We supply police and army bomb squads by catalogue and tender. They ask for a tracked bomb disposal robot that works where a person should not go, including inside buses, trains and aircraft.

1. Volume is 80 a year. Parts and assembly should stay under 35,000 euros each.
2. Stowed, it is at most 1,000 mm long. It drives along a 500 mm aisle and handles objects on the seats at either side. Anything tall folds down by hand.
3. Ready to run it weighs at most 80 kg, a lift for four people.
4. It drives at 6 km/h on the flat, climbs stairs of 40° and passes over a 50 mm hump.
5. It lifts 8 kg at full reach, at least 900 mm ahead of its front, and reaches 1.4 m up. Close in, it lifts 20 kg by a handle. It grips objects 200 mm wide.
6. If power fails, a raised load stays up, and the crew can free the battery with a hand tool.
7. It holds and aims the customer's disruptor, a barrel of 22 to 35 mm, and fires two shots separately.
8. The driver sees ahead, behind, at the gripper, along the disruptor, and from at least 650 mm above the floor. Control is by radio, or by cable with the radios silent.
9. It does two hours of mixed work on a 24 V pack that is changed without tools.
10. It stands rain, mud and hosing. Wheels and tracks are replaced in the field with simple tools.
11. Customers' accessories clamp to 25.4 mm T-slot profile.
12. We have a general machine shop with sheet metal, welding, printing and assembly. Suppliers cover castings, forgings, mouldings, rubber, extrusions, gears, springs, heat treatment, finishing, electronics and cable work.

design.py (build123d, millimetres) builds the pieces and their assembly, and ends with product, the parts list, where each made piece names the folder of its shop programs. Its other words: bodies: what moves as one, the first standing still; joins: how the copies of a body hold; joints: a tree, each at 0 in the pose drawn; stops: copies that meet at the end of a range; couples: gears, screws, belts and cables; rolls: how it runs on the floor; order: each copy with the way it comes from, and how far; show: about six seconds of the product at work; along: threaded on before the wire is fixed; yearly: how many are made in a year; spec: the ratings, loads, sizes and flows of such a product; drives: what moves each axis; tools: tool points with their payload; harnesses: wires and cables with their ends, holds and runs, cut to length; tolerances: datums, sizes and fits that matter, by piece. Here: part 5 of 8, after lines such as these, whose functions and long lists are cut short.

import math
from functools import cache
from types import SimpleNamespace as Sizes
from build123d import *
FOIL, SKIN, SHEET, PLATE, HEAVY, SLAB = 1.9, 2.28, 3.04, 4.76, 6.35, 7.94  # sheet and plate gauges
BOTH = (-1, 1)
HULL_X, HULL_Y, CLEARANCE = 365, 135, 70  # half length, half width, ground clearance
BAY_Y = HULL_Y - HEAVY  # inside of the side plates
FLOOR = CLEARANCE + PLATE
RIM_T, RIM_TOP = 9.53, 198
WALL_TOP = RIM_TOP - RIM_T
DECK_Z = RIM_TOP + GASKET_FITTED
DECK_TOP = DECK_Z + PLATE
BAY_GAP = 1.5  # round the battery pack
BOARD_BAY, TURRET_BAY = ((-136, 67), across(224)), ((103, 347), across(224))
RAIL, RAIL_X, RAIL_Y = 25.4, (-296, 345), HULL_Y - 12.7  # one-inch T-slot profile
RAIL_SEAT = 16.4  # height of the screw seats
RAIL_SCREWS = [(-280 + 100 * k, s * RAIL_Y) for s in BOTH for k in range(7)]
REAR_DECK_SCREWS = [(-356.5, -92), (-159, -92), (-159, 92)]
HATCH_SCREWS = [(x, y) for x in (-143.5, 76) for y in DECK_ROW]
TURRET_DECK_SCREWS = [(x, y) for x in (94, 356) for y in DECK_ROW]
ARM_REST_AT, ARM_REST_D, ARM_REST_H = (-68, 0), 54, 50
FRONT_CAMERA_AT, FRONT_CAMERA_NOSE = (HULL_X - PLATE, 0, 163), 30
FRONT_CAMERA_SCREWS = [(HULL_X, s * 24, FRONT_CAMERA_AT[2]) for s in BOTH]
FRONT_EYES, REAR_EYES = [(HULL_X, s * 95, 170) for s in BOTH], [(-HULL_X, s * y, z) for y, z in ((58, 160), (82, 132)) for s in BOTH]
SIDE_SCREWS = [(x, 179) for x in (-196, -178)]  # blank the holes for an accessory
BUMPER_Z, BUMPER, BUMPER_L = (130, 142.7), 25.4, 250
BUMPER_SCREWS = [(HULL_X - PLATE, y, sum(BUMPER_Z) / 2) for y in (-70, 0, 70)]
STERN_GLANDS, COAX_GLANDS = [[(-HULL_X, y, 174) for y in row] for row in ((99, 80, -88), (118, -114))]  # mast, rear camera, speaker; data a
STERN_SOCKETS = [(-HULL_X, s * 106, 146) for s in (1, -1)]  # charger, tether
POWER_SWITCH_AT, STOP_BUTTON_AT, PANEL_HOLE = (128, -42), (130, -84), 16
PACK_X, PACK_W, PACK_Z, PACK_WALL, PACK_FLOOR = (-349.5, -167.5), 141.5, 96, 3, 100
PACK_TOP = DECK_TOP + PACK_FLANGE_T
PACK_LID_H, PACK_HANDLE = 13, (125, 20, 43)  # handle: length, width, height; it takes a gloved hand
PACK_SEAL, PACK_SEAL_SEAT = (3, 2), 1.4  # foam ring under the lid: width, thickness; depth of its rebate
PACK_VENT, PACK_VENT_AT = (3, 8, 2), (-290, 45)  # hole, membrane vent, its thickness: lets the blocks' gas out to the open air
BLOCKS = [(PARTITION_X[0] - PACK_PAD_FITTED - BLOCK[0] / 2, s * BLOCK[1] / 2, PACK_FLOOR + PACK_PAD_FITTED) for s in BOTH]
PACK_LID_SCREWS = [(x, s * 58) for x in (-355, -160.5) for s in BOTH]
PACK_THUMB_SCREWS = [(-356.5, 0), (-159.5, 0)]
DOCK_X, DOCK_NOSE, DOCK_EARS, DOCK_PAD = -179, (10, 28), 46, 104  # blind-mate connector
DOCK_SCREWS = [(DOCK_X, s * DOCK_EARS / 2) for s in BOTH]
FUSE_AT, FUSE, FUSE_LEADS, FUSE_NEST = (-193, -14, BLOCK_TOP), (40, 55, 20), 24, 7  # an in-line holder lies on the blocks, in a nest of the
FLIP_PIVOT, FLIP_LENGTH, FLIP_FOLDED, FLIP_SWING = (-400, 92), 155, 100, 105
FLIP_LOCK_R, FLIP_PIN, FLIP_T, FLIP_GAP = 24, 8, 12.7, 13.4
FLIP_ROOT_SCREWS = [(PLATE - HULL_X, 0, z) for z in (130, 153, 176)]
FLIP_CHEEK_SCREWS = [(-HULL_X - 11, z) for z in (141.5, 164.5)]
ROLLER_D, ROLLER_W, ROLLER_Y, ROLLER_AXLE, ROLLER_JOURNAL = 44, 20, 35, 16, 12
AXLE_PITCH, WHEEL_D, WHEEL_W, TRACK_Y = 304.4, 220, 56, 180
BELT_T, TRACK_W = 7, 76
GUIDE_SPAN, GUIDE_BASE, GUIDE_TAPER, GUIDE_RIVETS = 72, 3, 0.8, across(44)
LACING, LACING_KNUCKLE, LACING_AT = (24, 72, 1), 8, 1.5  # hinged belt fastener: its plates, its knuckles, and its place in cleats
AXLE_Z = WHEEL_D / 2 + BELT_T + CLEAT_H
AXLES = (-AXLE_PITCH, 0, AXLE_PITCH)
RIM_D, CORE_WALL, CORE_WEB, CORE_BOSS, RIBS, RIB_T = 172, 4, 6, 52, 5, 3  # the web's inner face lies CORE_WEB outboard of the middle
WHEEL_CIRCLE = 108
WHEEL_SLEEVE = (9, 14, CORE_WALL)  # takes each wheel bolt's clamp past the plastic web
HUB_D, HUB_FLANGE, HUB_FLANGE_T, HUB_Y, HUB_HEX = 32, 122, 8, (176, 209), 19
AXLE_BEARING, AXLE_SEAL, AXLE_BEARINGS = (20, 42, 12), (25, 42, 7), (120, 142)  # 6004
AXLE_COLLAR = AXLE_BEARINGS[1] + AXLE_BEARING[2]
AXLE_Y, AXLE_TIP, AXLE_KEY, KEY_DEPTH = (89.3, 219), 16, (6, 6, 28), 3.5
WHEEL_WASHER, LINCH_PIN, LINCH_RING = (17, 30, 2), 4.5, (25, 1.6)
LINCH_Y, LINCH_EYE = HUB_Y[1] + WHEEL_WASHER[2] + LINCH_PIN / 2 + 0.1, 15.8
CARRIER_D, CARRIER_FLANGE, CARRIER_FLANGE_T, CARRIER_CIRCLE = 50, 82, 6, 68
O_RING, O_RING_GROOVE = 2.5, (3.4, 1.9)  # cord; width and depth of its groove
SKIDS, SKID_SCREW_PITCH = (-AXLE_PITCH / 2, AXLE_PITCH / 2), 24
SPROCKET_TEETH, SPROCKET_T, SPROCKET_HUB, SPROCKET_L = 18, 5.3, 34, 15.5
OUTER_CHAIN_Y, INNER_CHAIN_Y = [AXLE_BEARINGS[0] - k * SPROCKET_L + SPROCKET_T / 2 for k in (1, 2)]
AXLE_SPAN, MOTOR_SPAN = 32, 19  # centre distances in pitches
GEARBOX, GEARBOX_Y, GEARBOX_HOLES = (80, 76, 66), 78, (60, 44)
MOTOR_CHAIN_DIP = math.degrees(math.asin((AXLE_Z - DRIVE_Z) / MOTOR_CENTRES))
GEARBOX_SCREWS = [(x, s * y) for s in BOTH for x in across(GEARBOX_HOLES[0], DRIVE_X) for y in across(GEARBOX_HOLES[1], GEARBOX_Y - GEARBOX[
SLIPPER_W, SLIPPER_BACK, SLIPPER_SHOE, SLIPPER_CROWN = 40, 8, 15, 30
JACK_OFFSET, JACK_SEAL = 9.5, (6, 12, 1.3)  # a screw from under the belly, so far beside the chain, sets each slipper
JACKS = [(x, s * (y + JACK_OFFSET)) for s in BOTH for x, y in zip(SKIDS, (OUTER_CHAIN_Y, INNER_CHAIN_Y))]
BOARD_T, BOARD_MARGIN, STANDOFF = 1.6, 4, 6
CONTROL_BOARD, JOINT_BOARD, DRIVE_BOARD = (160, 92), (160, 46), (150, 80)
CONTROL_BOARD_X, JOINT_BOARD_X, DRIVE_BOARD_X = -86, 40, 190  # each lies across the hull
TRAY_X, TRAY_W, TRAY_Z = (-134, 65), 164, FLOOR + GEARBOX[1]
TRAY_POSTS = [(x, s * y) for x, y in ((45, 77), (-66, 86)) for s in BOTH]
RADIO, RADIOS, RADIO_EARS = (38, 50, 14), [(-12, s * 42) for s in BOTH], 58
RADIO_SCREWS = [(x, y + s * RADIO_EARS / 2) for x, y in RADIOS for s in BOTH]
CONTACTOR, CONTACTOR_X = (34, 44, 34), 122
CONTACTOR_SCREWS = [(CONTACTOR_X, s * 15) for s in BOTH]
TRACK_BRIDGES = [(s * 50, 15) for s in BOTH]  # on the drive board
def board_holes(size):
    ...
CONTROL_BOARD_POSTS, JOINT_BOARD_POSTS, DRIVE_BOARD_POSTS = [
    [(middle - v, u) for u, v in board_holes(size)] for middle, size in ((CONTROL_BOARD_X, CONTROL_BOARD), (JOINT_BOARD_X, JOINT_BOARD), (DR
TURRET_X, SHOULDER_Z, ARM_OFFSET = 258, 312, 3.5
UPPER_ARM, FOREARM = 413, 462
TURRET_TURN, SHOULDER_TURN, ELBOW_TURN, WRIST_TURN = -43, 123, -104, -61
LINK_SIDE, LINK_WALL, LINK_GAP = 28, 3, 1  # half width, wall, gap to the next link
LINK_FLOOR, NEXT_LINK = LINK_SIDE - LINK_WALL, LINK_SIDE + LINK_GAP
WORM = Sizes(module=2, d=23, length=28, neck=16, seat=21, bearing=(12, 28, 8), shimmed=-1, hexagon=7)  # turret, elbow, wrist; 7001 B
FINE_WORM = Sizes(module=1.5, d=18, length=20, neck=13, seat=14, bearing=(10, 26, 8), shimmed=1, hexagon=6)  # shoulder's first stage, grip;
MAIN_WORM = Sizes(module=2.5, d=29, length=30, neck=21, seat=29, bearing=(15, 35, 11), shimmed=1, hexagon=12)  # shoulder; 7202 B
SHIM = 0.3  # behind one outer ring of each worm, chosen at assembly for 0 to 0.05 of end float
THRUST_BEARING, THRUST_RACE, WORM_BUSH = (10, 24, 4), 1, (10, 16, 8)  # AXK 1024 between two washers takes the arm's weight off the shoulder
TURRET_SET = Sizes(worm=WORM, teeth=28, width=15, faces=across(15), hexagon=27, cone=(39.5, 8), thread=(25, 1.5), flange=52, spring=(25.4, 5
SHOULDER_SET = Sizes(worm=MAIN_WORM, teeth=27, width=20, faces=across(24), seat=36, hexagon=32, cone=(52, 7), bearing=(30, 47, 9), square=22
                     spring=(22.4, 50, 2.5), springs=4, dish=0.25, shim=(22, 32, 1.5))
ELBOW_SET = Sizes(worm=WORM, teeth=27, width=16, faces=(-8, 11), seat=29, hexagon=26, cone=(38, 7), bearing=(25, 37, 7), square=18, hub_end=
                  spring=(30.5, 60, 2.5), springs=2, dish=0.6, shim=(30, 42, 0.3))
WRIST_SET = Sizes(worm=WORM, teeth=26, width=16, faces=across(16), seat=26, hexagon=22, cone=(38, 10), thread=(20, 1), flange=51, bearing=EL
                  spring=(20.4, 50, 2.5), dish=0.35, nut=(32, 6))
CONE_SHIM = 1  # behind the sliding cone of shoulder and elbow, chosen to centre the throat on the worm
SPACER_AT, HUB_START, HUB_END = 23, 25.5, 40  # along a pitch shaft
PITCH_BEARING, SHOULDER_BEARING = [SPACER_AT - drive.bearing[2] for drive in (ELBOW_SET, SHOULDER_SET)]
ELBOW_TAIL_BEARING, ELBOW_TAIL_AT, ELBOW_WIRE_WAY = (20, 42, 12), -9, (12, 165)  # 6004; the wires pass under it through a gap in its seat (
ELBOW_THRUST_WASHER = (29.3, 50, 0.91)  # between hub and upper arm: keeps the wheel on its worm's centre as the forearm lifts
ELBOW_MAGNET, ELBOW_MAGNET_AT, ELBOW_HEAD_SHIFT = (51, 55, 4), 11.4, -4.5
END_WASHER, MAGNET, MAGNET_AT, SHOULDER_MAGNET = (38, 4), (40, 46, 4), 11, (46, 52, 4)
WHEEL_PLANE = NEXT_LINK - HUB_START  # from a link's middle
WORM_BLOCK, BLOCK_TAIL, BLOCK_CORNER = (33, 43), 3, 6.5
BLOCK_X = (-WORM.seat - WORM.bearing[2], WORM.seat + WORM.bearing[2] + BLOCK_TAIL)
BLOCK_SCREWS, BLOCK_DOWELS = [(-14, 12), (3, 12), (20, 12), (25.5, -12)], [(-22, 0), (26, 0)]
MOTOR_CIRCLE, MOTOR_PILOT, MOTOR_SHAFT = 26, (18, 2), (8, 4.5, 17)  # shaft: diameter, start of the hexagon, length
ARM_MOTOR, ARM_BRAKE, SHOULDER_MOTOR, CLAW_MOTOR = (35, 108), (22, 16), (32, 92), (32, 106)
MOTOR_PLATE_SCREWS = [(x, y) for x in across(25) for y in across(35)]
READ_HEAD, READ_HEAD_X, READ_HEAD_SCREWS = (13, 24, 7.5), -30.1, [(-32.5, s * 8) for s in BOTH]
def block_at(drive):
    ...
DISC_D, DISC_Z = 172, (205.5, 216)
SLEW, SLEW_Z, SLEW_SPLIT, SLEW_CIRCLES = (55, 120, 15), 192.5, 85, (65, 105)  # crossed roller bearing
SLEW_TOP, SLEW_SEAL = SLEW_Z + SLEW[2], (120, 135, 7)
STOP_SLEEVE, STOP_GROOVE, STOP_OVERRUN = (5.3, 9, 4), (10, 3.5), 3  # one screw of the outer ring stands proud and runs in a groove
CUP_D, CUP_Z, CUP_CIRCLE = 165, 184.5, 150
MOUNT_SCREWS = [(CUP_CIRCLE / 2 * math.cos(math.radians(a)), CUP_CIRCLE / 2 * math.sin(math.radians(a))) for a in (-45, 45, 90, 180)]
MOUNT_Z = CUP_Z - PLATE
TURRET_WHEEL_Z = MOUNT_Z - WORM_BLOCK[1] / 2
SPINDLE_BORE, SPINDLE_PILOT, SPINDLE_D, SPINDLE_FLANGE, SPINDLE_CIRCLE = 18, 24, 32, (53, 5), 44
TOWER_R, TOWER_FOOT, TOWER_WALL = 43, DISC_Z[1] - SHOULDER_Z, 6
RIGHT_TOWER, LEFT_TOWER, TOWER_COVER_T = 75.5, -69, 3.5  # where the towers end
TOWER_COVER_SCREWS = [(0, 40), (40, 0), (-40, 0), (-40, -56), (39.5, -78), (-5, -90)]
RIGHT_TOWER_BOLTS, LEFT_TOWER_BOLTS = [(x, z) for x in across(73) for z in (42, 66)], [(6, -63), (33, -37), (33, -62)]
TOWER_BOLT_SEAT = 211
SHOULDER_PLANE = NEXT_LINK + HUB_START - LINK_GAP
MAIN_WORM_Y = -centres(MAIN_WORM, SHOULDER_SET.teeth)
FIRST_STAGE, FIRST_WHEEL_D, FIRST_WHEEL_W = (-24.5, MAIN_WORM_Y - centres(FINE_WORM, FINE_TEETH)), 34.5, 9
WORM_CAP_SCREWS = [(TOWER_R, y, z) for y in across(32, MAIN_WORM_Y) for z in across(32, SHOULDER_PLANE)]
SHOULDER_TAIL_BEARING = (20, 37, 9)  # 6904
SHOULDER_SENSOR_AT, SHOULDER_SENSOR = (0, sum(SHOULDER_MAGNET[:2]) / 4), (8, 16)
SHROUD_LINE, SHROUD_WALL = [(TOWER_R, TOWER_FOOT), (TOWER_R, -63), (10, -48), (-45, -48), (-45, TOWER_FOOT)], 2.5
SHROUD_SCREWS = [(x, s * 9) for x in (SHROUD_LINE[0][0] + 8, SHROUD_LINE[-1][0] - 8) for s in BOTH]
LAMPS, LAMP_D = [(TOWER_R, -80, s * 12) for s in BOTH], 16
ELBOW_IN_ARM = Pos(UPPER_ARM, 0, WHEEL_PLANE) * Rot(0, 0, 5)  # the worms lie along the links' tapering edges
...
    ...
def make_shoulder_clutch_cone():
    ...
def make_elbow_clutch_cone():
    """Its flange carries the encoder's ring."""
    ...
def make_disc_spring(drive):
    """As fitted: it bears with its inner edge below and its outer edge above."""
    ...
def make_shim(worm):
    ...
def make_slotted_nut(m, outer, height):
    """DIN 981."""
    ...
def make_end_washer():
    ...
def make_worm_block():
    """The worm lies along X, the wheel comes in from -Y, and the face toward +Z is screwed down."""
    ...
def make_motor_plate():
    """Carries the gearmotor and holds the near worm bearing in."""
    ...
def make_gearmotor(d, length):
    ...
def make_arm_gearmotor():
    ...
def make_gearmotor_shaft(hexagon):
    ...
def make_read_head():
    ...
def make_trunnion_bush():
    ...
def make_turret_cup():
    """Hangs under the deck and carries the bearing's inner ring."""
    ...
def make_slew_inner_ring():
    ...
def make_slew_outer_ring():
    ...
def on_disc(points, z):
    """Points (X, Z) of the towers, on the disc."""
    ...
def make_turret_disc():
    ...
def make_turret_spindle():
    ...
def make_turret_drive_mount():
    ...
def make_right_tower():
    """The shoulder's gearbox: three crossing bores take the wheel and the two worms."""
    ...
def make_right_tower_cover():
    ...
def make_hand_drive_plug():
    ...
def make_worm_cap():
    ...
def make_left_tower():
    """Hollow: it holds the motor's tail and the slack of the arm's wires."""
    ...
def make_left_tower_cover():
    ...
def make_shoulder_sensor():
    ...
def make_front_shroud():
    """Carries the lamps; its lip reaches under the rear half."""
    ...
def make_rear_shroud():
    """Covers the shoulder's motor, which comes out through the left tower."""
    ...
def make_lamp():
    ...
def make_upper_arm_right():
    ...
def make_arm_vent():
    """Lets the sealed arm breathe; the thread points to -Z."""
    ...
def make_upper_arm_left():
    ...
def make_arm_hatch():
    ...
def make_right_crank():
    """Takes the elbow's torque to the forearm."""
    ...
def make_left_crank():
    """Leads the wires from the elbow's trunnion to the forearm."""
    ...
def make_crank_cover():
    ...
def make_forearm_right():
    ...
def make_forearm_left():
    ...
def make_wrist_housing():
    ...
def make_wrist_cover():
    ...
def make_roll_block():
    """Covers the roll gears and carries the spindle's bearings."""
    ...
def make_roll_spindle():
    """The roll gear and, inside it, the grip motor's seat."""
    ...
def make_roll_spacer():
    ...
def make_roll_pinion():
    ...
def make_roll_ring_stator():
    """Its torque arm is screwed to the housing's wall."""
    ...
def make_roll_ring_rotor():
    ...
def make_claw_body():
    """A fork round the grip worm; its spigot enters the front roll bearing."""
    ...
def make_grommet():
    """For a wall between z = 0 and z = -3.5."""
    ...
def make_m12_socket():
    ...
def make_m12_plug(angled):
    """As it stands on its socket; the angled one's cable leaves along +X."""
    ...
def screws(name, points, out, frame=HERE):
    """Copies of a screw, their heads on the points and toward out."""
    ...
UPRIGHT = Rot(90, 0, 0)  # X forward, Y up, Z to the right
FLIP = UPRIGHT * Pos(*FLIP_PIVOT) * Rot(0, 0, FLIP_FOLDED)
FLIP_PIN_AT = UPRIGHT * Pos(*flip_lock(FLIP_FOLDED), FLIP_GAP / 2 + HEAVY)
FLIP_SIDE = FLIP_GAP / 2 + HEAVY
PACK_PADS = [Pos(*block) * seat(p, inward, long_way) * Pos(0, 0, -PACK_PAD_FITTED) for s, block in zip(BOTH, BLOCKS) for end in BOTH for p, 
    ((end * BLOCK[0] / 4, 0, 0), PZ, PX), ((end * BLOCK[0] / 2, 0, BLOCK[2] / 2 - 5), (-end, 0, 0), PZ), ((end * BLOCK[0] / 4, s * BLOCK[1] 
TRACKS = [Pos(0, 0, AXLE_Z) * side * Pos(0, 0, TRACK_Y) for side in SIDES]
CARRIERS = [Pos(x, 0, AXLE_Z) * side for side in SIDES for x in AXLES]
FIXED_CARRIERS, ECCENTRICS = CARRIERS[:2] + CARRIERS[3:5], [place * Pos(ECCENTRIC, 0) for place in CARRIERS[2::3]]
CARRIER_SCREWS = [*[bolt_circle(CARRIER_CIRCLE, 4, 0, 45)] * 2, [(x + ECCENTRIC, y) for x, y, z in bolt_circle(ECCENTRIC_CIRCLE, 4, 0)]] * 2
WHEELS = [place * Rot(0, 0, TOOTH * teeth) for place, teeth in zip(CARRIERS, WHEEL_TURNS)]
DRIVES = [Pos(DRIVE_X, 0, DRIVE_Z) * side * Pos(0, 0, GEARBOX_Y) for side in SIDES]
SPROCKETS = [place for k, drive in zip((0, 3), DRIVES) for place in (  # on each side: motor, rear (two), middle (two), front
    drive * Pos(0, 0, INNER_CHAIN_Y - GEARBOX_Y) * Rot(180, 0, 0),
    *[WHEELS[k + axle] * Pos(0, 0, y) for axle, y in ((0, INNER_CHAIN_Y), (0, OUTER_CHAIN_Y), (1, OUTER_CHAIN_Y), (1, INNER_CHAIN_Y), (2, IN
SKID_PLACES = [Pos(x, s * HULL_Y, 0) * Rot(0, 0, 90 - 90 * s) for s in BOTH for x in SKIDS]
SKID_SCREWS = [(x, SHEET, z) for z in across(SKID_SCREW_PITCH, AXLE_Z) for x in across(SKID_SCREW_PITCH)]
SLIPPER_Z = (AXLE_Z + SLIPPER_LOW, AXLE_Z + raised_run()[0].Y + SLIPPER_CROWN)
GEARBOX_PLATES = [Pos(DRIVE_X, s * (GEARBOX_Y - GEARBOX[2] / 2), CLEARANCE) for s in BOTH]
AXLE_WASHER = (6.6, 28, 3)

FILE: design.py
AXLE_END = AXLE_BEARINGS[0] - 2 * SPROCKET_L - AXLE_WASHER[2]
TRAY_TOP = TRAY_Z + SHEET
BOARD_POSTS = raised(DRIVE_BOARD_POSTS, FLOOR) + raised(CONTROL_BOARD_POSTS + JOINT_BOARD_POSTS, TRAY_TOP)
DRIVE_BOARD_AT, CONTROL_BOARD_AT, HULL_BOARD_AT = [
    Pos(x, 0, z + STANDOFF) * Rot(0, 0, 90) for x, z in ((DRIVE_BOARD_X, FLOOR), (CONTROL_BOARD_X, TRAY_TOP), (JOINT_BOARD_X, TRAY_TOP))]
TURRET_BASE = Pos(TURRET_X, 0, 0)
TURRET = TURRET_BASE * Rot(0, 0, TURRET_TURN)
TOWERS = TURRET * Pos(0, ARM_OFFSET, SHOULDER_Z) * UPRIGHT
UPPER = TOWERS * Rot(0, 0, SHOULDER_TURN)
FORE = UPPER * Pos(UPPER_ARM, 0) * Rot(0, 0, ELBOW_TURN)
HAND = FORE * Pos(FOREARM, 0) * Rot(0, 0, WRIST_TURN)
FLIPPED, WORM_LIE = Rot(180, 0, 0), seat((0, 0, 0), PX, NY)
# Worm wheels, with the worm toward +Y: turret, elbow, wrist
MESHES = [TURRET_BASE * Pos(0, 0, TURRET_WHEEL_Z), UPPER * ELBOW_IN_ARM, FORE * WRIST_IN_FOREARM]
WORM_BLOCKS = [mesh * block_at(drive) for mesh, drive in zip(MESHES, (TURRET_SET, ELBOW_SET, WRIST_SET))]
WORMS = [block * WORM_LIE for block in WORM_BLOCKS]
WORM_TURNS = ((TURRET_TURN - 90) * TURRET_SET.teeth, 0, 0)
SHOULDER_MESH = TOWERS * Pos(0, 0, SHOULDER_PLANE) * FLIPPED
SHOULDER_WORM = SHOULDER_MESH * Pos(0, -MAIN_WORM_Y) * WORM_LIE
FIRST_WORM = TOWERS * seat((*FIRST_STAGE, SHOULDER_PLANE), PZ, PY)
MOTOR_FACES = [worm * Pos(0, 0, BLOCK_X[0] - PLATE) for worm in WORMS] + [TOWERS * Pos(*FIRST_STAGE, NEXT_LINK - PLATE)]
# Pitch shafts, which turn with the next link
SHOULDER_SHAFT, ELBOW_SHAFT, WRIST_SHAFT = UPPER * Pos(0, 0, SHOULDER_PLANE) * FLIPPED, FORE * Pos(0, 0, WHEEL_PLANE), HAND * Pos(0, 0, -WHEEL_PLANE) * FLIPPED
CLUTCHES = [ELBOW_SHAFT, WRIST_SHAFT]
TURRET_SHAFT, LIFTING_SHAFTS = MESHES[0] * Rot(0, 0, TURRET_TURN), [(SHOULDER_SHAFT, SHOULDER_SET), (ELBOW_SHAFT, ELBOW_SET)]
READ_HEADS = [mesh * Pos(x, 0, z) for mesh, x, z in zip(MESHES, (0, ELBOW_HEAD_SHIFT, 0), (WORM_BLOCK[1] / 2 - STANDOFF, PITCH_BEARING, PITCH_BEARING))]
ARM_BOARD = UPPER * Pos(*ARM_BOARD_AT, ARM_BOARD_Z)
OUTER_RING_SCREWS = bolt_circle(SLEW_CIRCLES[1], 8, SLEW_Z + 5.4, 22.5)
TURRET_STACK, WRIST_STACK = clutch_stack(TURRET_SET), clutch_stack(WRIST_SET)


def spring_places(shaft, drive):
    """In series: every second spring is turned over."""
    stack = spring_stack(drive)
    return [shaft * Pos(0, 0, stack[k + k % 2]) * Rot(180 * (k % 2), 0, 0) for k in range(drive.springs)]


def bearing_places(place, worm):
    return [place * Pos(0, 0, z - s * SHIM * (s == worm.shimmed)) for s, z in zip(BOTH, (-worm.seat - worm.bearing[2], worm.seat))]


def shim_place(place, worm):
    return place * Pos(0, 0, worm.shimmed * (worm.seat + worm.bearing[2] - SHIM / 2) - SHIM / 2)


FINE_BEARINGS = bearing_places(FIRST_WORM, FINE_WORM)
MAIN_BEARING = bearing_places(SHOULDER_WORM, MAIN_WORM)[1]
THRUST_FACE = SHOULDER_WORM * Pos(0, 0, -MAIN_WORM.seat - THRUST_BEARING[2])
SHOULDER_TAIL = SHOULDER_MESH * Pos(0, 0, -SHOULDER_BEARING - SHOULDER_TAIL_BEARING[2])
ELBOW_TAIL = ELBOW_SHAFT * Pos(0, 0, ELBOW_TAIL_AT - ELBOW_TAIL_BEARING[2])
WRIST_TAIL = FORE * Pos(FOREARM, 0, PITCH_BEARING + WHEEL_PLANE)
CUFF = HAND * Pos(0, 0, CLAW_Z)
CLAW = CUFF * Rot(ROLL_TURN, 0, 0)
ROLL = CLAW * WORM_LIE  # Z along the claw
PINION = CUFF * Pos(0, PINION_Y) * WORM_LIE
ROLL_MOTOR, GRIP_MOTOR = PINION * Pos(0, 0, WRIST_FRONT - WRIST_FRONT_WALL), ROLL * Pos(0, 0, SPINDLE_NOSE[0])
PINION_TURN = Rot(0, 0, 180 / PINION_TEETH)
GRIP_WORM = ROLL * Pos(0, 0, FINGER_X) * Rot(0, 0, 180)
FINGERS = [CLAW * turn * Pos(FINGER_X, FINGER_Y) for turn in (HERE, FLIPPED)]
FINGER_SIDE = FINGER_GAP / 2 + PLATE
SIGHT_TOP = CRADLE_Z[1] + SIGHT_DEPTH
WRIST_PLUG, SIGHT_PLUG = FORE * Pos(*WRIST_SOCKET, LINK_SIDE) * Rot(0, 0, WRIST_PLUG_TURN), FORE * seat(SIGHT_SOCKET_AT, NX)
FIRING_BOARD_PLACE = FORE * Pos(*FIRING_BOARD_AT)
CRANK_ROOM = FORE * Pos(0, 0, -NEXT_LINK - CRANK_FLOOR) * Rot(0, 0, math.degrees(math.atan2(*CRANK_WIRE_HOLE[::-1])))
MAST = Pos(*MAST_AT)
MAST_KNOB = (FOOT_BRIDGE_X[0], 0, sum(FOOT_BRIDGE_Z) / 2)
MAST_HINGE, MAST_PIN_AT = [MAST * seat((x, FOOT_W / 2, z), PY) for x, z in (MAST_PIVOT, MAST_LOCK)]
CLAMPS = [MAST * Pos(0, 0, REAR_CAMERA_AT[2] - SLAB / 2) * Rot(0, 0, 180), MAST * Pos(0, 0, STUB_Z) * Rot(0, 0, STUB_TURN)]
REAR_CAMERA_PLACE = MAST * Pos(*REAR_CAMERA_AT) * Rot(0, 0, 180) * Rot(0, REAR_CAMERA_DIP, 0)
DATA_ANTENNA = CLAMPS[1] * Pos(STUB_ARM, 0, SLAB)
HEAD = MAST * Pos(0, 0, HEAD_Z)
PAN_MOTOR = HEAD * Pos(0, PAN_MODULE * PAN_TEETH, PAN_H)
PAN_TURN = Rot(0, 0, 180 / PAN_TEETH)

TILT_MOTOR = HEAD * seat((0, TILT_ARM_Y[1], TILT_AXIS), PY, PX)
CAMERA = HEAD * Pos(0, CASE_Y, TILT_AXIS) * Rot(0, TILT_TURN, 0)
TILT_HUB = CAMERA * seat((0, CASE / 2, 0), PY, PX)
TILT_BEARINGS = [TILT_HUB * Pos(0, 0, TILT_FLANGE[1] + 1 + k * (TILT_BEARING[2] + TILT_LAND)) for k in range(2)]
PAN_BEARINGS = [HEAD * Pos(0, 0, z) for z in (0, PAN_FLOOR - PAN_BEARING[2])]
POST = Pos(*POST_AT)
VIDEO_ANTENNA = POST * Pos(*ANTENNA_OFFSET, POST_TOP + HEAVY)
SPEAKER_AT, MICROPHONE_AT = [seat((sum(SPEAKER_BOX_X) / 2, SPEAKER_BOX_Y[0] + SPEAKER_WALL, DECK_TOP + z), PY, PX) for z in (SPEAKER_Z, MICROPHONE_Z)]
KNOB_STUD = 12
FRONT_BEAM, REAR_BEAM = (BOARD_BAY[0][1] + TURRET_BAY[0][0]) / 2, (PACK_X[1] + BAY_GAP + BOARD_BAY[0][0]) / 2
TIES = {  # the piece that each mount is bonded to, and its place
    **{name: ("Belly pan-1", seat((x, 0, FLOOR), PZ, PX)) for name, x in (("keel", -60), ("bow", 70), ("stem", 262))},
    **{name: ("Rim-1", seat((FRONT_BEAM, y, WALL_TOP), NZ, PX)) for name, y in (("link", -86), ("feed", -62), ("panel", -40), ("trunk", 8), ("front", 24), ("turret", 70))},
    **{name: ("Rim-1", seat((REAR_BEAM, y, WALL_TOP), NZ, PX)) for name, y in (("video", -112), ("speaker", -92), ("tether", -76), ("charge", 73), ("rear", 86), ("mast", 99), ("data", 112))},
    **{f"{name} aft": ("Rim-1", seat((AFT_TIES_X, y, WALL_TOP), NZ, PX))
       for name, y in (("video", -108), ("speaker", -92), ("tether", -78.5), ("charge", 78.5), ("rear", 91.5), ("mast", 104.5), ("data", 117.5))},
    "tower": ("Left tower-1", TOWERS * seat((TOWER_R - TOWER_WALL, -42, -54), NX, PY)),
    "shoulder": ("Upper arm right-1", UPPER * seat((58, 0, LINK_FLOOR), NZ, PX)),
    **{f"elbow {name}": ("Upper arm left-1", UPPER * seat((300, y, -LINK_FLOOR), PZ, PX)) for name, y in (("power", -12), ("signal", 2))},
    **{f"crank {name}": ("Left crank-1", CRANK_ROOM * seat((48, y, 0), NZ, PX)) for name, y in (("power", -9), ("signal", 9))},
    "forearm": ("Forearm left-1", FORE * seat((268, 18, -LINK_FLOOR), PZ, PX)),
    **{name: ("Mast heel-1", MAST * seat((HEEL_X[1], y, 300), PX, PZ)) for name, y in (("right heel", -10), ("left heel", 10))},
}

if __name__ == "__main__":
    assembly = Compound(children=[
        make_belly_pan(),  # Belly pan-1
        *[Pos(0, y, 0) * UPRIGHT * plate for plate in [make_side_plate()] for y in (-BAY_Y, HULL_Y)],  # Side plate
        *[c for s in BOTH for c in screws("Side screw", [(x, s * HULL_Y, z) for x, z in SIDE_SCREWS], (0, s, 0))],  # Side screw
        Pos(0, 0, WALL_TOP) * make_rim(),  # Rim-1
        Pos(0, 0, RIM_TOP) * make_deck_gasket(),  # Deck gasket-1
        Pos(0, 0, DECK_Z) * make_rear_deck(),  # Rear deck-1
        Pos(0, 0, DECK_Z) * make_deck_hatch(),  # Deck hatch-1
        Pos(0, 0, DECK_Z) * make_turret_deck(),  # Turret deck-1
        *screws("Deck screw", raised(HATCH_SCREWS + TURRET_DECK_SCREWS + REAR_DECK_SCREWS, DECK_TOP), PZ),  # Deck screw
        *[Pos(0, s * RAIL_Y, DECK_TOP + RAIL / 2) * rail for rail in [make_rail()] for s in BOTH],  # Rail
        *screws("Rail screw", raised(RAIL_SCREWS, DECK_TOP + RAIL_SEAT), PZ),  # Rail screw
        Pos(*ARM_REST_AT, DECK_TOP) * make_arm_rest(),  # Arm rest-1
        *screws("Arm rest screw", raised([ARM_REST_AT], DECK_Z), NZ),  # Arm rest screw
        Pos(HULL_X, 0, sum(BUMPER_Z) / 2) * make_bumper(),  # Bumper-1
        *screws("Bumper screw", BUMPER_SCREWS, NX),  # Bumper screw
        *[seat(p, out, PY) * eye for eye in [make_tow_eye()] for out, points in ((PX, FRONT_EYES), (NX, REAR_EYES)) for p in points],  # Tow eye
        *[seat(p, out) * Pos(0, 0, PLATE) * make_nut(8, 13, 6.8) for out, points in ((NX, FRONT_EYES), (PX, REAR_EYES)) for p in points],  # Tow eye nut
        seat(FRONT_CAMERA_AT, PX, PY) * make_front_camera(),  # Front camera-1
        *screws("Front camera screw", FRONT_CAMERA_SCREWS, PX),  # Front camera screw
        seat(STERN_GLANDS[0], NX) * make_gland(SCREENED),  # Mast gland-1
        *[seat(p, NX) * make_gland(GLAND_BORE) for p in STERN_GLANDS[1:]],  # Stern gland
        *[seat(p, NX) * make_gland(COAX) for p in COAX_GLANDS],  # Coax gland
        seat(STERN_SOCKETS[0], NX) * make_stern_socket(),  # Charge socket-1
        seat(STERN_SOCKETS[1], NX) * make_stern_socket(),  # Tether socket-1
        Pos(*POWER_SWITCH_AT, DECK_TOP) * make_power_switch(),  # Power switch-1
        Pos(*STOP_BUTTON_AT, DECK_TOP) * make_stop_button(),  # Stop button-1
        *[seat((*p, DECK_Z), NZ) * make_nut(PANEL_HOLE, 19, 3) for p in (POWER_SWITCH_AT, STOP_BUTTON_AT)],  # Panel nut
        make_battery_case(),  # Battery case-1
        Pos(0, 0, PACK_TOP) * make_battery_lid(),  # Battery lid-1
        Pos(0, 0, PACK_TOP - PACK_SEAL_SEAT) * make_pack_gasket(),  # Pack gasket-1
        Pos(*PACK_VENT_AT, PACK_TOP + PACK_LID_H - PACK_WALL) * make_pack_vent(),  # Pack vent-1
        *[Pos(*p) * block for block in [make_battery_block()] for p in BLOCKS],  # Battery block
        *[place * pad for pad in [make_pack_pad()] for place in PACK_PADS],  # Pack pad
        Pos(*FUSE_AT) * make_fuse(),  # Fuse-1
        Pos(DOCK_X, 0, DOCK_PAD) * make_pack_plug(),  # Pack plug-1
        Pos(DOCK_X, 0, FLOOR) * make_pack_socket(),  # Pack socket-1
        *screws("Pack screw", raised(PACK_LID_SCREWS, PACK_TOP + PACK_WALL) + raised(DOCK_SCREWS, DOCK_PAD + 3), PZ),  # Pack screw
        *screws("Dock screw", raised(DOCK_SCREWS, CLEARANCE), NZ),  # Dock screw
        *[Pos(*p, PACK_TOP + PACK_WALL) * make_thumb_screw(5, 25) for p in PACK_THUMB_SCREWS],  # Pack thumb screw
        UPRIGHT * make_flip_root(),  # Flip root-1
        *[UPRIGHT * Pos(0, 0, z) * cheek for cheek in [make_flip_cheek()] for z in (FLIP_GAP / 2, -FLIP_SIDE)],  # Flip cheek
        *screws("Flip root screw", FLIP_ROOT_SCREWS, PX),  # Flip root screw
        *screws("Flip cheek bolt", raised(FLIP_CHEEK_SCREWS, FLIP_SIDE), PZ, UPRIGHT),  # Flip cheek bolt
        *[UPRIGHT * seat((*p, -FLIP_SIDE), NZ) * make_lock_nut(6, 10, 5.2) for p in FLIP_CHEEK_SCREWS],  # Flip cheek nut
        *screws("Flip pivot bolt", [(0, 0, FLIP_SIDE)], PZ, FLIP),  # Flip pivot bolt
        FLIP * seat((0, 0, -FLIP_SIDE), NZ) * make_lock_nut(8, 13, 6.8),  # Flip pivot nut-1
        FLIP_PIN_AT * make_lock_pin(FLIP_PIN, 2 * FLIP_SIDE),  # Flip lock pin-1
        FLIP * make_flip_bar(),  # Flip bar-1
        FLIP * Pos(FLIP_LENGTH, 0, 0) * make_roller_axle(),  # Roller axle-1
        *[FLIP * seat((FLIP_LENGTH, 0, s * ROLLER_Y), (0, 0, s)) * roller for roller in [make_roller()] for s in BOTH],  # Roller
        *[c for s in BOTH for c in screws("Roller screw", [(FLIP_LENGTH, 0, s * (ROLLER_Y + ROLLER_W + 0.5))], (0, 0, s), FLIP)],  # Roller screw
        *[place * track for track in [make_track()] for place in TRACKS],  # Track
        *[track * place * seat((0, GUIDE_BASE - BELT_T / 2, 0), NY, PZ) * guide for guide in [make_track_guide()] for track in TRACKS for place in GUIDE_PLACES],  # Track guide
        *[track * place * seat((0, BELT_T / 2, z), PY) * rivet for rivet in [make_track_rivet()] for track in TRACKS for place in GUIDE_PLACES for z in GUIDE_RIVETS],  # Track rivet
        *[track * on_belt(LACING_AT) * lacing for lacing in [make_track_lacing()] for track in TRACKS],  # Track lacing
        *[place * Pos(0, 0, TRACK_Y) * tyre for tyre in [make_notched_tyre()] for place in WHEELS[::3]],  # Notched tyre
        *[place * Pos(0, 0, TRACK_Y) * tyre for tyre in [make_tyre()] for place in WHEELS[1:3] + WHEELS[4:]],  # Tyre
        *[place * Pos(0, 0, TRACK_Y) * core for core in [make_wheel_core()] for place in WHEELS],  # Wheel core
        *[place * Pos(0, 0, TRACK_Y) * hub for hub in [make_wheel_hub()] for place in WHEELS],  # Wheel hub
        *[place * Pos(*p) * make_ring(*WHEEL_SLEEVE) for place in WHEELS for p in bolt_circle(WHEEL_CIRCLE, RIBS, TRACK_Y + CORE_WEB)],  # Wheel sleeve
        *[c for place in WHEELS for c in screws("Wheel bolt", bolt_circle(WHEEL_CIRCLE, RIBS, TRACK_Y + CORE_WEB + CORE_WALL), PZ, place)],  # Wheel bolt
        *[place * Pos(0, 0, HUB_Y[1]) * make_ring(*WHEEL_WASHER) for place in WHEELS],  # Wheel washer
        *[place * Pos(0, 0, LINCH_Y) * pin for pin in [make_linch_pin()] for place in WHEELS],  # Linch pin
        *[place * Pos(0, 0, LINCH_Y) * ring for ring in [make_linch_pin_ring()] for place in WHEELS],  # Linch pin ring
        *[place * axle for axle in [make_axle()] for place in WHEELS],  # Axle
        *[place * Pos(AXLE_BEARING[0] / 2 - KEY_DEPTH, 0, AXLE_Y[0]) * make_axle_key() for place in WHEELS],  # Axle key
        *[place * Pos(0, 0, AXLE_END) * make_ring(*AXLE_WASHER) for place in WHEELS],  # Axle washer
        *[c for place in WHEELS for c in screws("Axle screw", [(0, 0, AXLE_END)], NZ, place)],  # Axle screw
        *[place * carrier for carrier in [make_axle_carrier()] for place in FIXED_CARRIERS],  # Axle carrier
        *[place * carrier for carrier in [make_eccentric_carrier()] for place in CARRIERS[2::3]],  # Eccentric carrier
        *[place * Pos(0, 0, HULL_Y + O_RING_GROOVE[1] - O_RING / 2) * ring for ring in [make_carrier_seal()] for place in ECCENTRICS],  # Carrier O-ring
        *[c for place, points in zip(CARRIERS, CARRIER_SCREWS) for c in screws("Carrier screw", raised(points, HULL_Y + CARRIER_FLANGE_T), PZ, place)],  # Carrier screw
        *[place * Pos(0, 0, y) * make_inner_ring(*AXLE_BEARING) for place in CARRIERS for y in AXLE_BEARINGS],  # Axle bearing inner ring
        *[place * Pos(0, 0, y) * make_outer_ring(*AXLE_BEARING) for place in CARRIERS for y in AXLE_BEARINGS],  # Axle bearing outer ring
        *[place * Pos(0, 0, AXLE_COLLAR) * make_lip_seal(*AXLE_SEAL) for place in CARRIERS],  # Axle seal
        *[place * Pos(0, 0, AXLE_BEARINGS[0] + AXLE_BEARING[2]) * make_bearing_spacer() for place in CARRIERS],  # Bearing spacer
        *[place * Pos(0, 0, AXLE_BEARINGS[0] - SPROCKET_L) * spacer for spacer in [make_sprocket_spacer()] for place in WHEELS[2::3]],  # Sprocket spacer
        *[place * sprocket for sprocket in [make_sprocket()] for place in SPROCKETS],  # Sprocket
        *[Pos(AXLES[0], s * INNER_CHAIN_Y, AXLE_Z) * UPRIGHT * Rot(0, 0, -MOTOR_CHAIN_DIP) * chain for chain in [make_chain(MOTOR_SPAN, MOTOR_CHAIN_DIP)] for s in BOTH],  # Motor chain
        *[Pos(AXLES[0], s * OUTER_CHAIN_Y, AXLE_Z) * UPRIGHT * chain for chain in [make_chain(AXLE_SPAN, 0)] for s in BOTH],  # Axle chain
        *[Pos(AXLES[1], s * INNER_CHAIN_Y, AXLE_Z) * UPRIGHT * chain for chain in [make_front_chain()] for s in BOTH],  # Front chain
        *[place * motor for motor in [make_drive_gearmotor()] for place in DRIVES],  # Drive gearmotor
        *[place * shaft for shaft in [make_drive_gearmotor_shaft()] for place in DRIVES],  # Drive gearmotor shaft
        *[place * plate for plate in [make_gearbox_plate()] for place in GEARBOX_PLATES],  # Gearbox plate
        *[place * Pos(0, 0, O_RING / 2 - O_RING_GROOVE[1]) * ring for ring in [make_gearbox_seal()] for place in GEARBOX_PLATES],  # Gearbox O-ring
        *screws("Gearbox screw", raised(GEARBOX_SCREWS, CLEARANCE - PLATE), NZ),  # Gearbox screw
        *[seat((SKIDS[0], s * BAY_Y, SLIPPER_Z[0]), (0, -s, 0), (s, 0, 0)) * slipper for slipper in [make_rear_chain_slipper()] for s in BOTH],  # Rear chain slipper
        *[seat((SKIDS[1], s * BAY_Y, SLIPPER_Z[1]), (0, -s, 0), (s, 0, 0)) * slipper for slipper in [make_front_chain_slipper()] for s in BOTH],  # Front chain slipper
        *[c for place in SKID_PLACES for c in screws("Slipper screw", SKID_SCREWS[2:], PY, place)],  # Slipper screw
        *[place * seat((x, -HEAVY - SLIPPER_BACK, z), NY) * nut for nut in [make_lock_nut(5, 8, 4.7)] for place in SKID_PLACES for x, y, z in SKID_SCREWS[2:]],  # Slipper nut
        *[seat(p, NZ) * make_ring(*JACK_SEAL) for p in raised(JACKS, CLEARANCE)],  # Jack seal
        *screws("Jack screw", raised(JACKS, CLEARANCE - JACK_SEAL[2]), NZ),  # Jack screw
        *[Pos(*p, FLOOR) * nut for nut in [make_lock_nut(6, 10, 5.2)] for p in JACKS],  # Jack nut
        *[place * skid for skid in [make_track_skid()] for place in SKID_PLACES],  # Track skid
        *[place * at_x(-SHEET / 2).location * gusset for gusset in [make_skid_gusset()] for place in SKID_PLACES],  # Skid gusset
        *[c for place in SKID_PLACES for c in screws("Skid screw", SKID_SCREWS[:2], PY, place)],  # Skid screw
        Pos(0, 0, TRAY_Z) * make_board_tray(),  # Board tray-1
        *[Pos(*p, FLOOR) * make_nut(4, 7, GEARBOX[1]) for p in TRAY_POSTS],  # Tray post
        *screws("Tray post screw", raised(TRAY_POSTS, TRAY_TOP), PZ),  # Tray post screw
        *screws("Floor screw", raised(TRAY_POSTS + CONTACTOR_SCREWS, CLEARANCE), NZ),  # Floor screw
        Pos(CONTACTOR_X, 0, FLOOR) * make_contactor(),  # Contactor-1
        *[Pos(*p) * standoff for standoff in [make_standoff()] for p in BOARD_POSTS],  # Standoff
        *[DRIVE_BOARD_AT * Pos(*p, -STANDOFF) * make_heat_spreader() for p in TRACK_BRIDGES],  # Heat spreader
        *[DRIVE_BOARD_AT * Pos(*p, PLATE - STANDOFF) * make_gap_pad() for p in TRACK_BRIDGES],  # Gap pad
        DRIVE_BOARD_AT * make_drive_board(),  # Drive board-1
        CONTROL_BOARD_AT * make_control_board(),  # Control board-1
        HULL_BOARD_AT * make_joint_board(),  # Joint board-1
        *screws("Board screw", BOARD_POSTS, PZ, Pos(0, 0, STANDOFF + BOARD_T)),  # Board screw
        Pos(*RADIOS[0], TRAY_TOP) * make_radio(),  # Video transmitter-1
        Pos(*RADIOS[1], TRAY_TOP) * make_radio(),  # Data radio-1
        *screws("Radio screw", raised(RADIO_SCREWS, TRAY_TOP + 3), PZ),  # Radio screw
        TURRET_BASE * make_turret_cup(),  # Turret cup-1
        *screws("Cup screw", bolt_circle(CUP_CIRCLE, 8, DECK_TOP, 22.5), PZ, TURRET_BASE),  # Cup screw
        TURRET_BASE * Pos(0, 0, SLEW_Z - 1 + SLEW_SEAL[2]) * FLIPPED * make_lip_seal(*SLEW_SEAL),  # Turret seal-1
        TURRET_BASE * Pos(0, 0, SLEW_Z) * make_slew_inner_ring(),  # Turret bearing inner ring-1
        TURRET * Pos(0, 0, SLEW_Z) * make_slew_outer_ring(),  # Turret bearing outer ring-1
        *screws("Inner ring screw", bolt_circle(SLEW_CIRCLES[0], 8, CUP_Z), NZ, TURRET_BASE),  # Inner ring screw
        *screws("Outer ring screw", OUTER_RING_SCREWS[1:], NZ, TURRET),  # Outer ring screw
        TURRET * seat(OUTER_RING_SCREWS[0], NZ) * make_ring(*STOP_SLEEVE),  # Turret stop sleeve-1
        *screws("Turret stop screw", OUTER_RING_SCREWS[:1], NZ, TURRET * Pos(0, 0, -STOP_SLEEVE[2])),  # Turret stop screw
        TURRET * make_turret_disc(),  # Turret disc-1
        TURRET_SHAFT * make_turret_spindle(),  # Turret spindle-1
        *screws("Spindle screw", bolt_circle(SPINDLE_CIRCLE, 6, SLEW_TOP + 1 - SPINDLE_FLANGE[1]), NZ, TURRET),  # Spindle screw
        TURRET_SHAFT * clutch_wheel(TURRET_SET),  # Turret wheel-1
        TURRET_SHAFT * make_turret_hub_cone(),  # Turret hub cone-1
        TURRET_SHAFT * make_turret_clutch_cone(),  # Turret clutch cone-1
        TURRET_SHAFT * Pos(0, 0, TURRET_STACK[2]) * make_disc_spring(TURRET_SET),  # Turret disc spring-1
        TURRET_SHAFT * Pos(0, 0, TURRET_STACK[3]) * make_slotted_nut(TURRET_SET.thread[0], *TURRET_SET.nut),  # Large shaft nut-1
        TURRET_BASE * Pos(0, 0, MOUNT_Z) * make_turret_drive_mount(),  # Turret drive mount-1
        *screws("Mount screw", raised(MOUNT_SCREWS, MOUNT_Z), NZ, TURRET_BASE),  # Mount screw
        *screws("Turret block screw", raised(BLOCK_SCREWS, WORM_BLOCK[1] / 2 + PLATE), PZ, WORM_BLOCKS[0]),  # Turret block screw
        *[TURRET_BASE * seat((*p, MOUNT_Z), NZ) * make_standoff() for p in READ_HEAD_SCREWS],  # Standoff
        *[block * make_worm_block() for block in WORM_BLOCKS],  # Worm block
        *[c for block in WORM_BLOCKS[1:] for c in screws("Block screw", raised(BLOCK_SCREWS, WORM_BLOCK[1] / 2 + LINK_WALL), PZ, block)],  # Block screw
        *[block * Pos(*p, WORM_BLOCK[1] / 2 + LINK_WALL - DOWEL[1]) * make_dowel(*DOWEL) for block in WORM_BLOCKS for p in BLOCK_DOWELS],  # Block dowel
        *[worm * Rot(0, 0, turn) * make_worm() for worm, turn in zip(WORMS, WORM_TURNS)],  # Worm
        *[place * make_inner_ring(*WORM.bearing) for worm in WORMS for place in bearing_places(worm, WORM)],  # Worm bearing inner ring
        *[place * make_outer_ring(*WORM.bearing) for worm in WORMS for place in bearing_places(worm, WORM)],  # Worm bearing outer ring
        *[shim_place(worm, WORM) * make_shim(WORM) for worm in WORMS],  # Worm shim
        *[face * make_motor_plate() for face in MOTOR_FACES],  # Motor plate

        *[c for face in MOTOR_FACES for c in screws("Motor plate screw", raised(MOTOR_PLATE_SCREWS, 0), NZ, face)],  # Motor plate screw
        *[c for face in MOTOR_FACES for c in screws("Motor screw", bolt_circle(MOTOR_CIRCLE, 4, PLATE, 45), PZ, face)],  # Motor screw
        *[face * make_arm_gearmotor() for face in MOTOR_FACES[:3]],  # Arm gearmotor
        *[face * Rot(0, 0, turn) * make_gearmotor_shaft(WORM.hexagon) for face, turn in zip(MOTOR_FACES, WORM_TURNS)],  # Arm gearmotor shaft
        *[mesh * Pos(0, 0, MAGNET_AT) * make_ring(*MAGNET) for mesh in MESHES[::2]],  # Encoder ring
        ELBOW_SHAFT * Pos(0, 0, ELBOW_MAGNET_AT) * make_ring(*ELBOW_MAGNET),  # Elbow encoder ring-1
        UPPER * Pos(0, 0, -LINK_SIDE) * make_ring(*SHOULDER_MAGNET),  # Shoulder encoder ring-1
        *[head * make_read_head() for head in READ_HEADS],  # Encoder read head
        *[c for head in READ_HEADS for c in screws("Read head screw", raised(READ_HEAD_SCREWS, -READ_HEAD[2]), NZ, head)],  # Read head screw
        TOWERS * make_right_tower(),  # Right tower-1
        TOWERS * make_right_tower_cover(),  # Right tower cover-1
        TOWERS * Pos(*FIRST_STAGE, RIGHT_TOWER + TOWER_COVER_T) * make_hand_drive_plug(),  # Hand drive plug-1
        TOWERS * make_left_tower(),  # Left tower-1
        TOWERS * Pos(0, 0, LEFT_TOWER - SHEET) * make_left_tower_cover(),  # Left tower cover-1
        *screws("Cover screw", raised(TOWER_COVER_SCREWS, RIGHT_TOWER + TOWER_COVER_T), PZ, TOWERS),  # Tower cover screw
        *screws("Cover screw", raised(TOWER_COVER_SCREWS, LEFT_TOWER - SHEET), NZ, TOWERS),  # Tower cover screw
        *screws("Tower bolt", on_disc(RIGHT_TOWER_BOLTS + LEFT_TOWER_BOLTS, TOWER_BOLT_SEAT), NZ, TURRET),  # Tower bolt
        TOWERS * make_worm_cap(),  # Worm cap-1
        *screws("Worm cap screw", WORM_CAP_SCREWS, PX, TOWERS),  # Worm cap screw
        TOWERS * make_front_shroud(),  # Front shroud-1
        TOWERS * make_rear_shroud(),  # Rear shroud-1
        *screws("Shroud screw", on_disc(SHROUD_SCREWS, DISC_Z[1] + SHROUD_WALL), PZ, TURRET),  # Shroud screw
        *[TOWERS * seat(p, PX) * make_lamp() for p in LAMPS],  # Lamp
        *[TOWERS * seat(p, NX) * Pos(0, 0, SHROUD_WALL) * make_nut(LAMP_D, 19, 3) for p in LAMPS],  # Lamp nut
        TOWERS * seat((*SHOULDER_SENSOR_AT, -NEXT_LINK - TOWER_WALL), NZ) * make_shoulder_sensor(),  # Shoulder encoder-1
        MOTOR_FACES[3] * make_gearmotor(*SHOULDER_MOTOR),  # Shoulder gearmotor-1
        MOTOR_FACES[3] * Rot(0, 0, 90) * make_gearmotor_shaft(FINE_WORM.hexagon),  # Shoulder gearmotor shaft-1
        FIRST_WORM * make_first_stage_worm(),  # First stage worm-1
        SHOULDER_WORM * Pos(0, 0, FIRST_STAGE[0]) * Rot(0, 0, 180) * make_first_stage_wheel(),  # First stage wheel-1
        SHOULDER_WORM * make_shoulder_worm(),  # Shoulder worm-1
        *[place * make_inner_ring(*FINE_WORM.bearing) for place in FINE_BEARINGS],  # Fine worm bearing inner ring
        *[place * make_outer_ring(*FINE_WORM.bearing) for place in FINE_BEARINGS],  # Fine worm bearing outer ring
        MAIN_BEARING * make_inner_ring(*MAIN_WORM.bearing),  # Main worm bearing inner ring-1
        MAIN_BEARING * make_outer_ring(*MAIN_WORM.bearing),  # Main worm bearing outer ring-1
        shim_place(SHOULDER_WORM, MAIN_WORM) * make_shim(MAIN_WORM),  # Main worm shim-1
        *[shim_place(worm, FINE_WORM) * make_shim(FINE_WORM) for worm in (FIRST_WORM, GRIP_WORM)],  # Fine worm shim
        THRUST_FACE * make_ring(THRUST_BEARING[0] + 0.1, THRUST_BEARING[1], THRUST_RACE),  # Thrust bearing race-1
        THRUST_FACE * Pos(0, 0, THRUST_RACE) * make_ring(*THRUST_BEARING[:2], THRUST_BEARING[2] - THRUST_RACE),  # Thrust bearing cage-1
        THRUST_FACE * FLIPPED * make_ring(*WORM_BUSH),  # Worm bush-1
        SHOULDER_SHAFT * make_shoulder_shaft(),  # Shoulder shaft-1
        SHOULDER_MESH * Rot(0, 0, 90) * clutch_wheel(SHOULDER_SET),  # Shoulder wheel-1
        SHOULDER_SHAFT * make_shoulder_clutch_cone(),  # Shoulder clutch cone-1
        SHOULDER_SHAFT * Pos(0, 0, cone_back(SHOULDER_SET)) * make_ring(30.1, 35, CONE_SHIM),  # Shoulder cone shim-1
        SHOULDER_SHAFT * make_shoulder_hub(),  # Shoulder hub-1
        SHOULDER_SHAFT * Pos(0, 0, SHOULDER_SET.hub_end) * make_ring(*SHOULDER_SET.shim),  # Shoulder spring shim-1
        *[place * make_disc_spring(SHOULDER_SET) for place in spring_places(SHOULDER_SHAFT, SHOULDER_SET)],  # Shoulder disc spring
        SHOULDER_MESH * Pos(0, 0, SHOULDER_BEARING) * make_inner_ring(*SHOULDER_SET.bearing),  # Shoulder bearing inner ring-1
        SHOULDER_MESH * Pos(0, 0, SHOULDER_BEARING) * make_outer_ring(*SHOULDER_SET.bearing),  # Shoulder bearing outer ring-1
        SHOULDER_TAIL * make_inner_ring(*SHOULDER_TAIL_BEARING),  # Shoulder tail bearing inner ring-1
        SHOULDER_TAIL * make_outer_ring(*SHOULDER_TAIL_BEARING),  # Shoulder tail bearing outer ring-1
        SHOULDER_SHAFT * Pos(0, 0, SPACER_AT) * make_ring(30.1, 34, HUB_START - SPACER_AT),  # Shoulder spacer ring-1
        *[shaft * Pos(0, 0, spring_stack(drive)[-1]) * make_end_washer() for shaft, drive in LIFTING_SHAFTS],  # End washer
        *[c for shaft, drive in LIFTING_SHAFTS for c in screws("Shaft screw", [(0, 0, spring_stack(drive)[-1] + END_WASHER[1])], PZ, shaft)],  # Shaft screw
        UPPER * make_upper_arm_right(),  # Upper arm right-1
        UPPER * make_upper_arm_left(),  # Upper arm left-1
        UPPER * seat(ARM_VENT_AT, NY) * make_arm_vent(),  # Arm vent-1
        FORE * make_forearm_right(),  # Forearm right-1
        FORE * make_forearm_left(),  # Forearm left-1
        *screws("Shell screw", raised(ARM_SCREWS, LINK_SIDE - SHELL_SUNK), PZ, UPPER),  # Shell screw
        *screws("Shell screw", raised(FOREARM_SCREWS, LINK_SIDE - SHELL_SUNK), PZ, FORE),  # Shell screw
        *[link * Pos(*p, -DOWEL[1] / 2) * make_dowel(*DOWEL) for link, points in ((UPPER, ARM_DOWELS), (FORE, FOREARM_DOWELS)) for p in points],  # Shell dowel
        *[UPPER * Pos(x, 0, -LINK_SIDE) * make_trunnion_bush() for x in (0, UPPER_ARM)],  # Trunnion bush
        ARM_BOARD * make_joint_board(),  # Joint board-2
        *screws("Board screw", raised(board_holes(JOINT_BOARD), BOARD_T), PZ, ARM_BOARD),  # Board screw
        UPPER * Pos(0, 0, LINK_SIDE) * make_arm_hatch(),  # Arm hatch-1
        *screws("Cover screw", raised(ARM_HATCH_SCREWS, LINK_SIDE + FOIL), PZ, UPPER),  # Hatch screw
        ELBOW_SHAFT * make_elbow_shaft(),  # Elbow shaft-1
        WRIST_SHAFT * make_wrist_shaft(),  # Wrist shaft-1
        MESHES[1] * Rot(0, 0, 90) * clutch_wheel(ELBOW_SET),  # Elbow wheel-1
        MESHES[2] * Rot(0, 0, 90) * clutch_wheel(WRIST_SET),  # Worm wheel-1
        ELBOW_SHAFT * make_elbow_clutch_cone(),  # Elbow clutch cone-1
        ELBOW_SHAFT * Pos(0, 0, cone_back(ELBOW_SET)) * make_ring(25.1, 29, CONE_SHIM),  # Elbow cone shim-1
        ELBOW_SHAFT * Pos(0, 0, HUB_START - ELBOW_THRUST_WASHER[2]) * make_elbow_thrust_washer(),  # Elbow thrust washer-1
        ELBOW_SHAFT * make_elbow_hub(),  # Elbow hub-1
        ELBOW_SHAFT * Pos(0, 0, ELBOW_SET.hub_end) * make_ring(*ELBOW_SET.shim),  # Elbow spring shim-1
        *[place * make_disc_spring(ELBOW_SET) for place in spring_places(ELBOW_SHAFT, ELBOW_SET)],  # Elbow disc spring
        ELBOW_TAIL * make_inner_ring(*ELBOW_TAIL_BEARING),  # Elbow tail bearing inner ring-1
        ELBOW_TAIL * make_outer_ring(*ELBOW_TAIL_BEARING),  # Elbow tail bearing outer ring-1
        WRIST_SHAFT * make_clutch_cone(),  # Clutch cone-1
        WRIST_SHAFT * Pos(0, 0, WRIST_STACK[2]) * make_disc_spring(WRIST_SET),  # Disc spring-1
        WRIST_SHAFT * Pos(0, 0, WRIST_STACK[3]) * make_slotted_nut(WRIST_SET.thread[0], *WRIST_SET.nut),  # Clutch nut-1
        *[shaft * Pos(0, 0, PITCH_BEARING) * make_inner_ring(*ELBOW_SET.bearing) for shaft in CLUTCHES],  # Pitch bearing inner ring
        *[shaft * Pos(0, 0, PITCH_BEARING) * make_outer_ring(*ELBOW_SET.bearing) for shaft in CLUTCHES],  # Pitch bearing outer ring
        *[shaft * Pos(0, 0, SPACER_AT) * make_ring(25.1, 29, HUB_START - SPACER_AT) for shaft in CLUTCHES],  # Spacer ring
        WRIST_TAIL * make_inner_ring(*WRIST_TAIL_BEARING),  # Wrist tail bearing inner ring-1
        WRIST_TAIL * make_outer_ring(*WRIST_TAIL_BEARING),  # Wrist tail bearing outer ring-1
        WRIST_SHAFT * Pos(0, 0, HUB_END) * make_slotted_nut(WRIST_THREAD[0], *WRIST_NUT),  # Wrist nut-1
        FORE * make_right_crank(),  # Right crank-1
        FORE * make_left_crank(),  # Left crank-1
        *[FORE * Pos(0, 0, z) * cover for cover in [make_crank_cover()] for z in (CRANK_OUT, -CRANK_OUT - SKIN)],  # Crank cover
        *[c for s in (1, -1) for c in screws("Crank bolt", raised(CRANK_BOLTS, s * (NEXT_LINK + CRANK_FLOOR)), (0, 0, s), FORE)],  # Crank bolt
        *[c for s in (1, -1) for c in screws("Cover screw", raised(CRANK_COVER_SCREWS, s * (CRANK_OUT + SKIN)), (0, 0, s), FORE)],  # Crank cover screw
        FORE * Pos(*FOREARM_GLAND, LINK_SIDE) * make_gland(SCREENED),  # Forearm gland-1
        WRIST_PLUG * make_m12_socket(),  # Wrist socket-1
        WRIST_PLUG * make_m12_plug(angled=True),  # Wrist plug-1
        HAND * make_wrist_housing(),  # Wrist housing-1
        HAND * Pos(0, 0, WRIST_SIDE - SHEET) * make_wrist_cover(),  # Wrist cover-1
        *screws("Cover screw", raised(WRIST_COVER_SCREWS, WRIST_SIDE - SHEET), NZ, HAND),  # Wrist cover screw
        HAND * seat(WRIST_GROMMET, PY) * make_grommet(),  # Grommet-1
        HAND * make_roll_block(),  # Roll block-1
        *screws("Roll block screw", [(ROLL_SCREW_SEAT, *p) for p in ROLL_BLOCK_SCREWS], PX, HAND),  # Roll block screw
        *[face * make_gearmotor(*CLAW_MOTOR) for face in (ROLL_MOTOR, GRIP_MOTOR)],  # Claw gearmotor
        *[face * make_gearmotor_shaft(FINE_WORM.hexagon) for face in (ROLL_MOTOR * PINION_TURN, GRIP_MOTOR)],  # Claw gearmotor shaft
        *screws("Motor screw", bolt_circle(MOTOR_CIRCLE, 4, WRIST_FRONT_WALL, 45), PZ, ROLL_MOTOR),  # Motor screw
        *screws("Grip motor screw", bolt_circle(MOTOR_CIRCLE, 4, SPINDLE_NOSE[1], 45), PZ, ROLL),  # Grip motor screw
        PINION * PINION_TURN * make_roll_pinion(),  # Roll pinion-1
        ROLL * make_roll_spindle(),  # Roll spindle-1
        ROLL * Pos(0, 0, ROLL_BEARINGS[0] + ROLL_BEARING[2]) * make_roll_spacer(),  # Roll spacer-1
        *[ROLL * Pos(0, 0, x) * make_inner_ring(*ROLL_BEARING) for x in ROLL_BEARINGS],  # Roll bearing inner ring
        *[ROLL * Pos(0, 0, x) * make_outer_ring(*ROLL_BEARING) for x in ROLL_BEARINGS],  # Roll bearing outer ring
        CUFF * WORM_LIE * Pos(0, 0, ROLL_RING_X) * make_roll_ring_stator(),  # Roll slip ring stator-1
        ROLL * Pos(0, 0, ROLL_RING_X) * make_roll_ring_rotor(),  # Roll slip ring rotor-1
        *screws("Slip ring stay", [ROLL_RING_STAY], PY, HAND),  # Slip ring stay
        CLAW * make_claw_body(),  # Claw body-1
        *screws("Claw screw", [(CLAW_SCREW_SEAT, *p) for p in CLAW_SCREWS], PX, CLAW),  # Claw screw
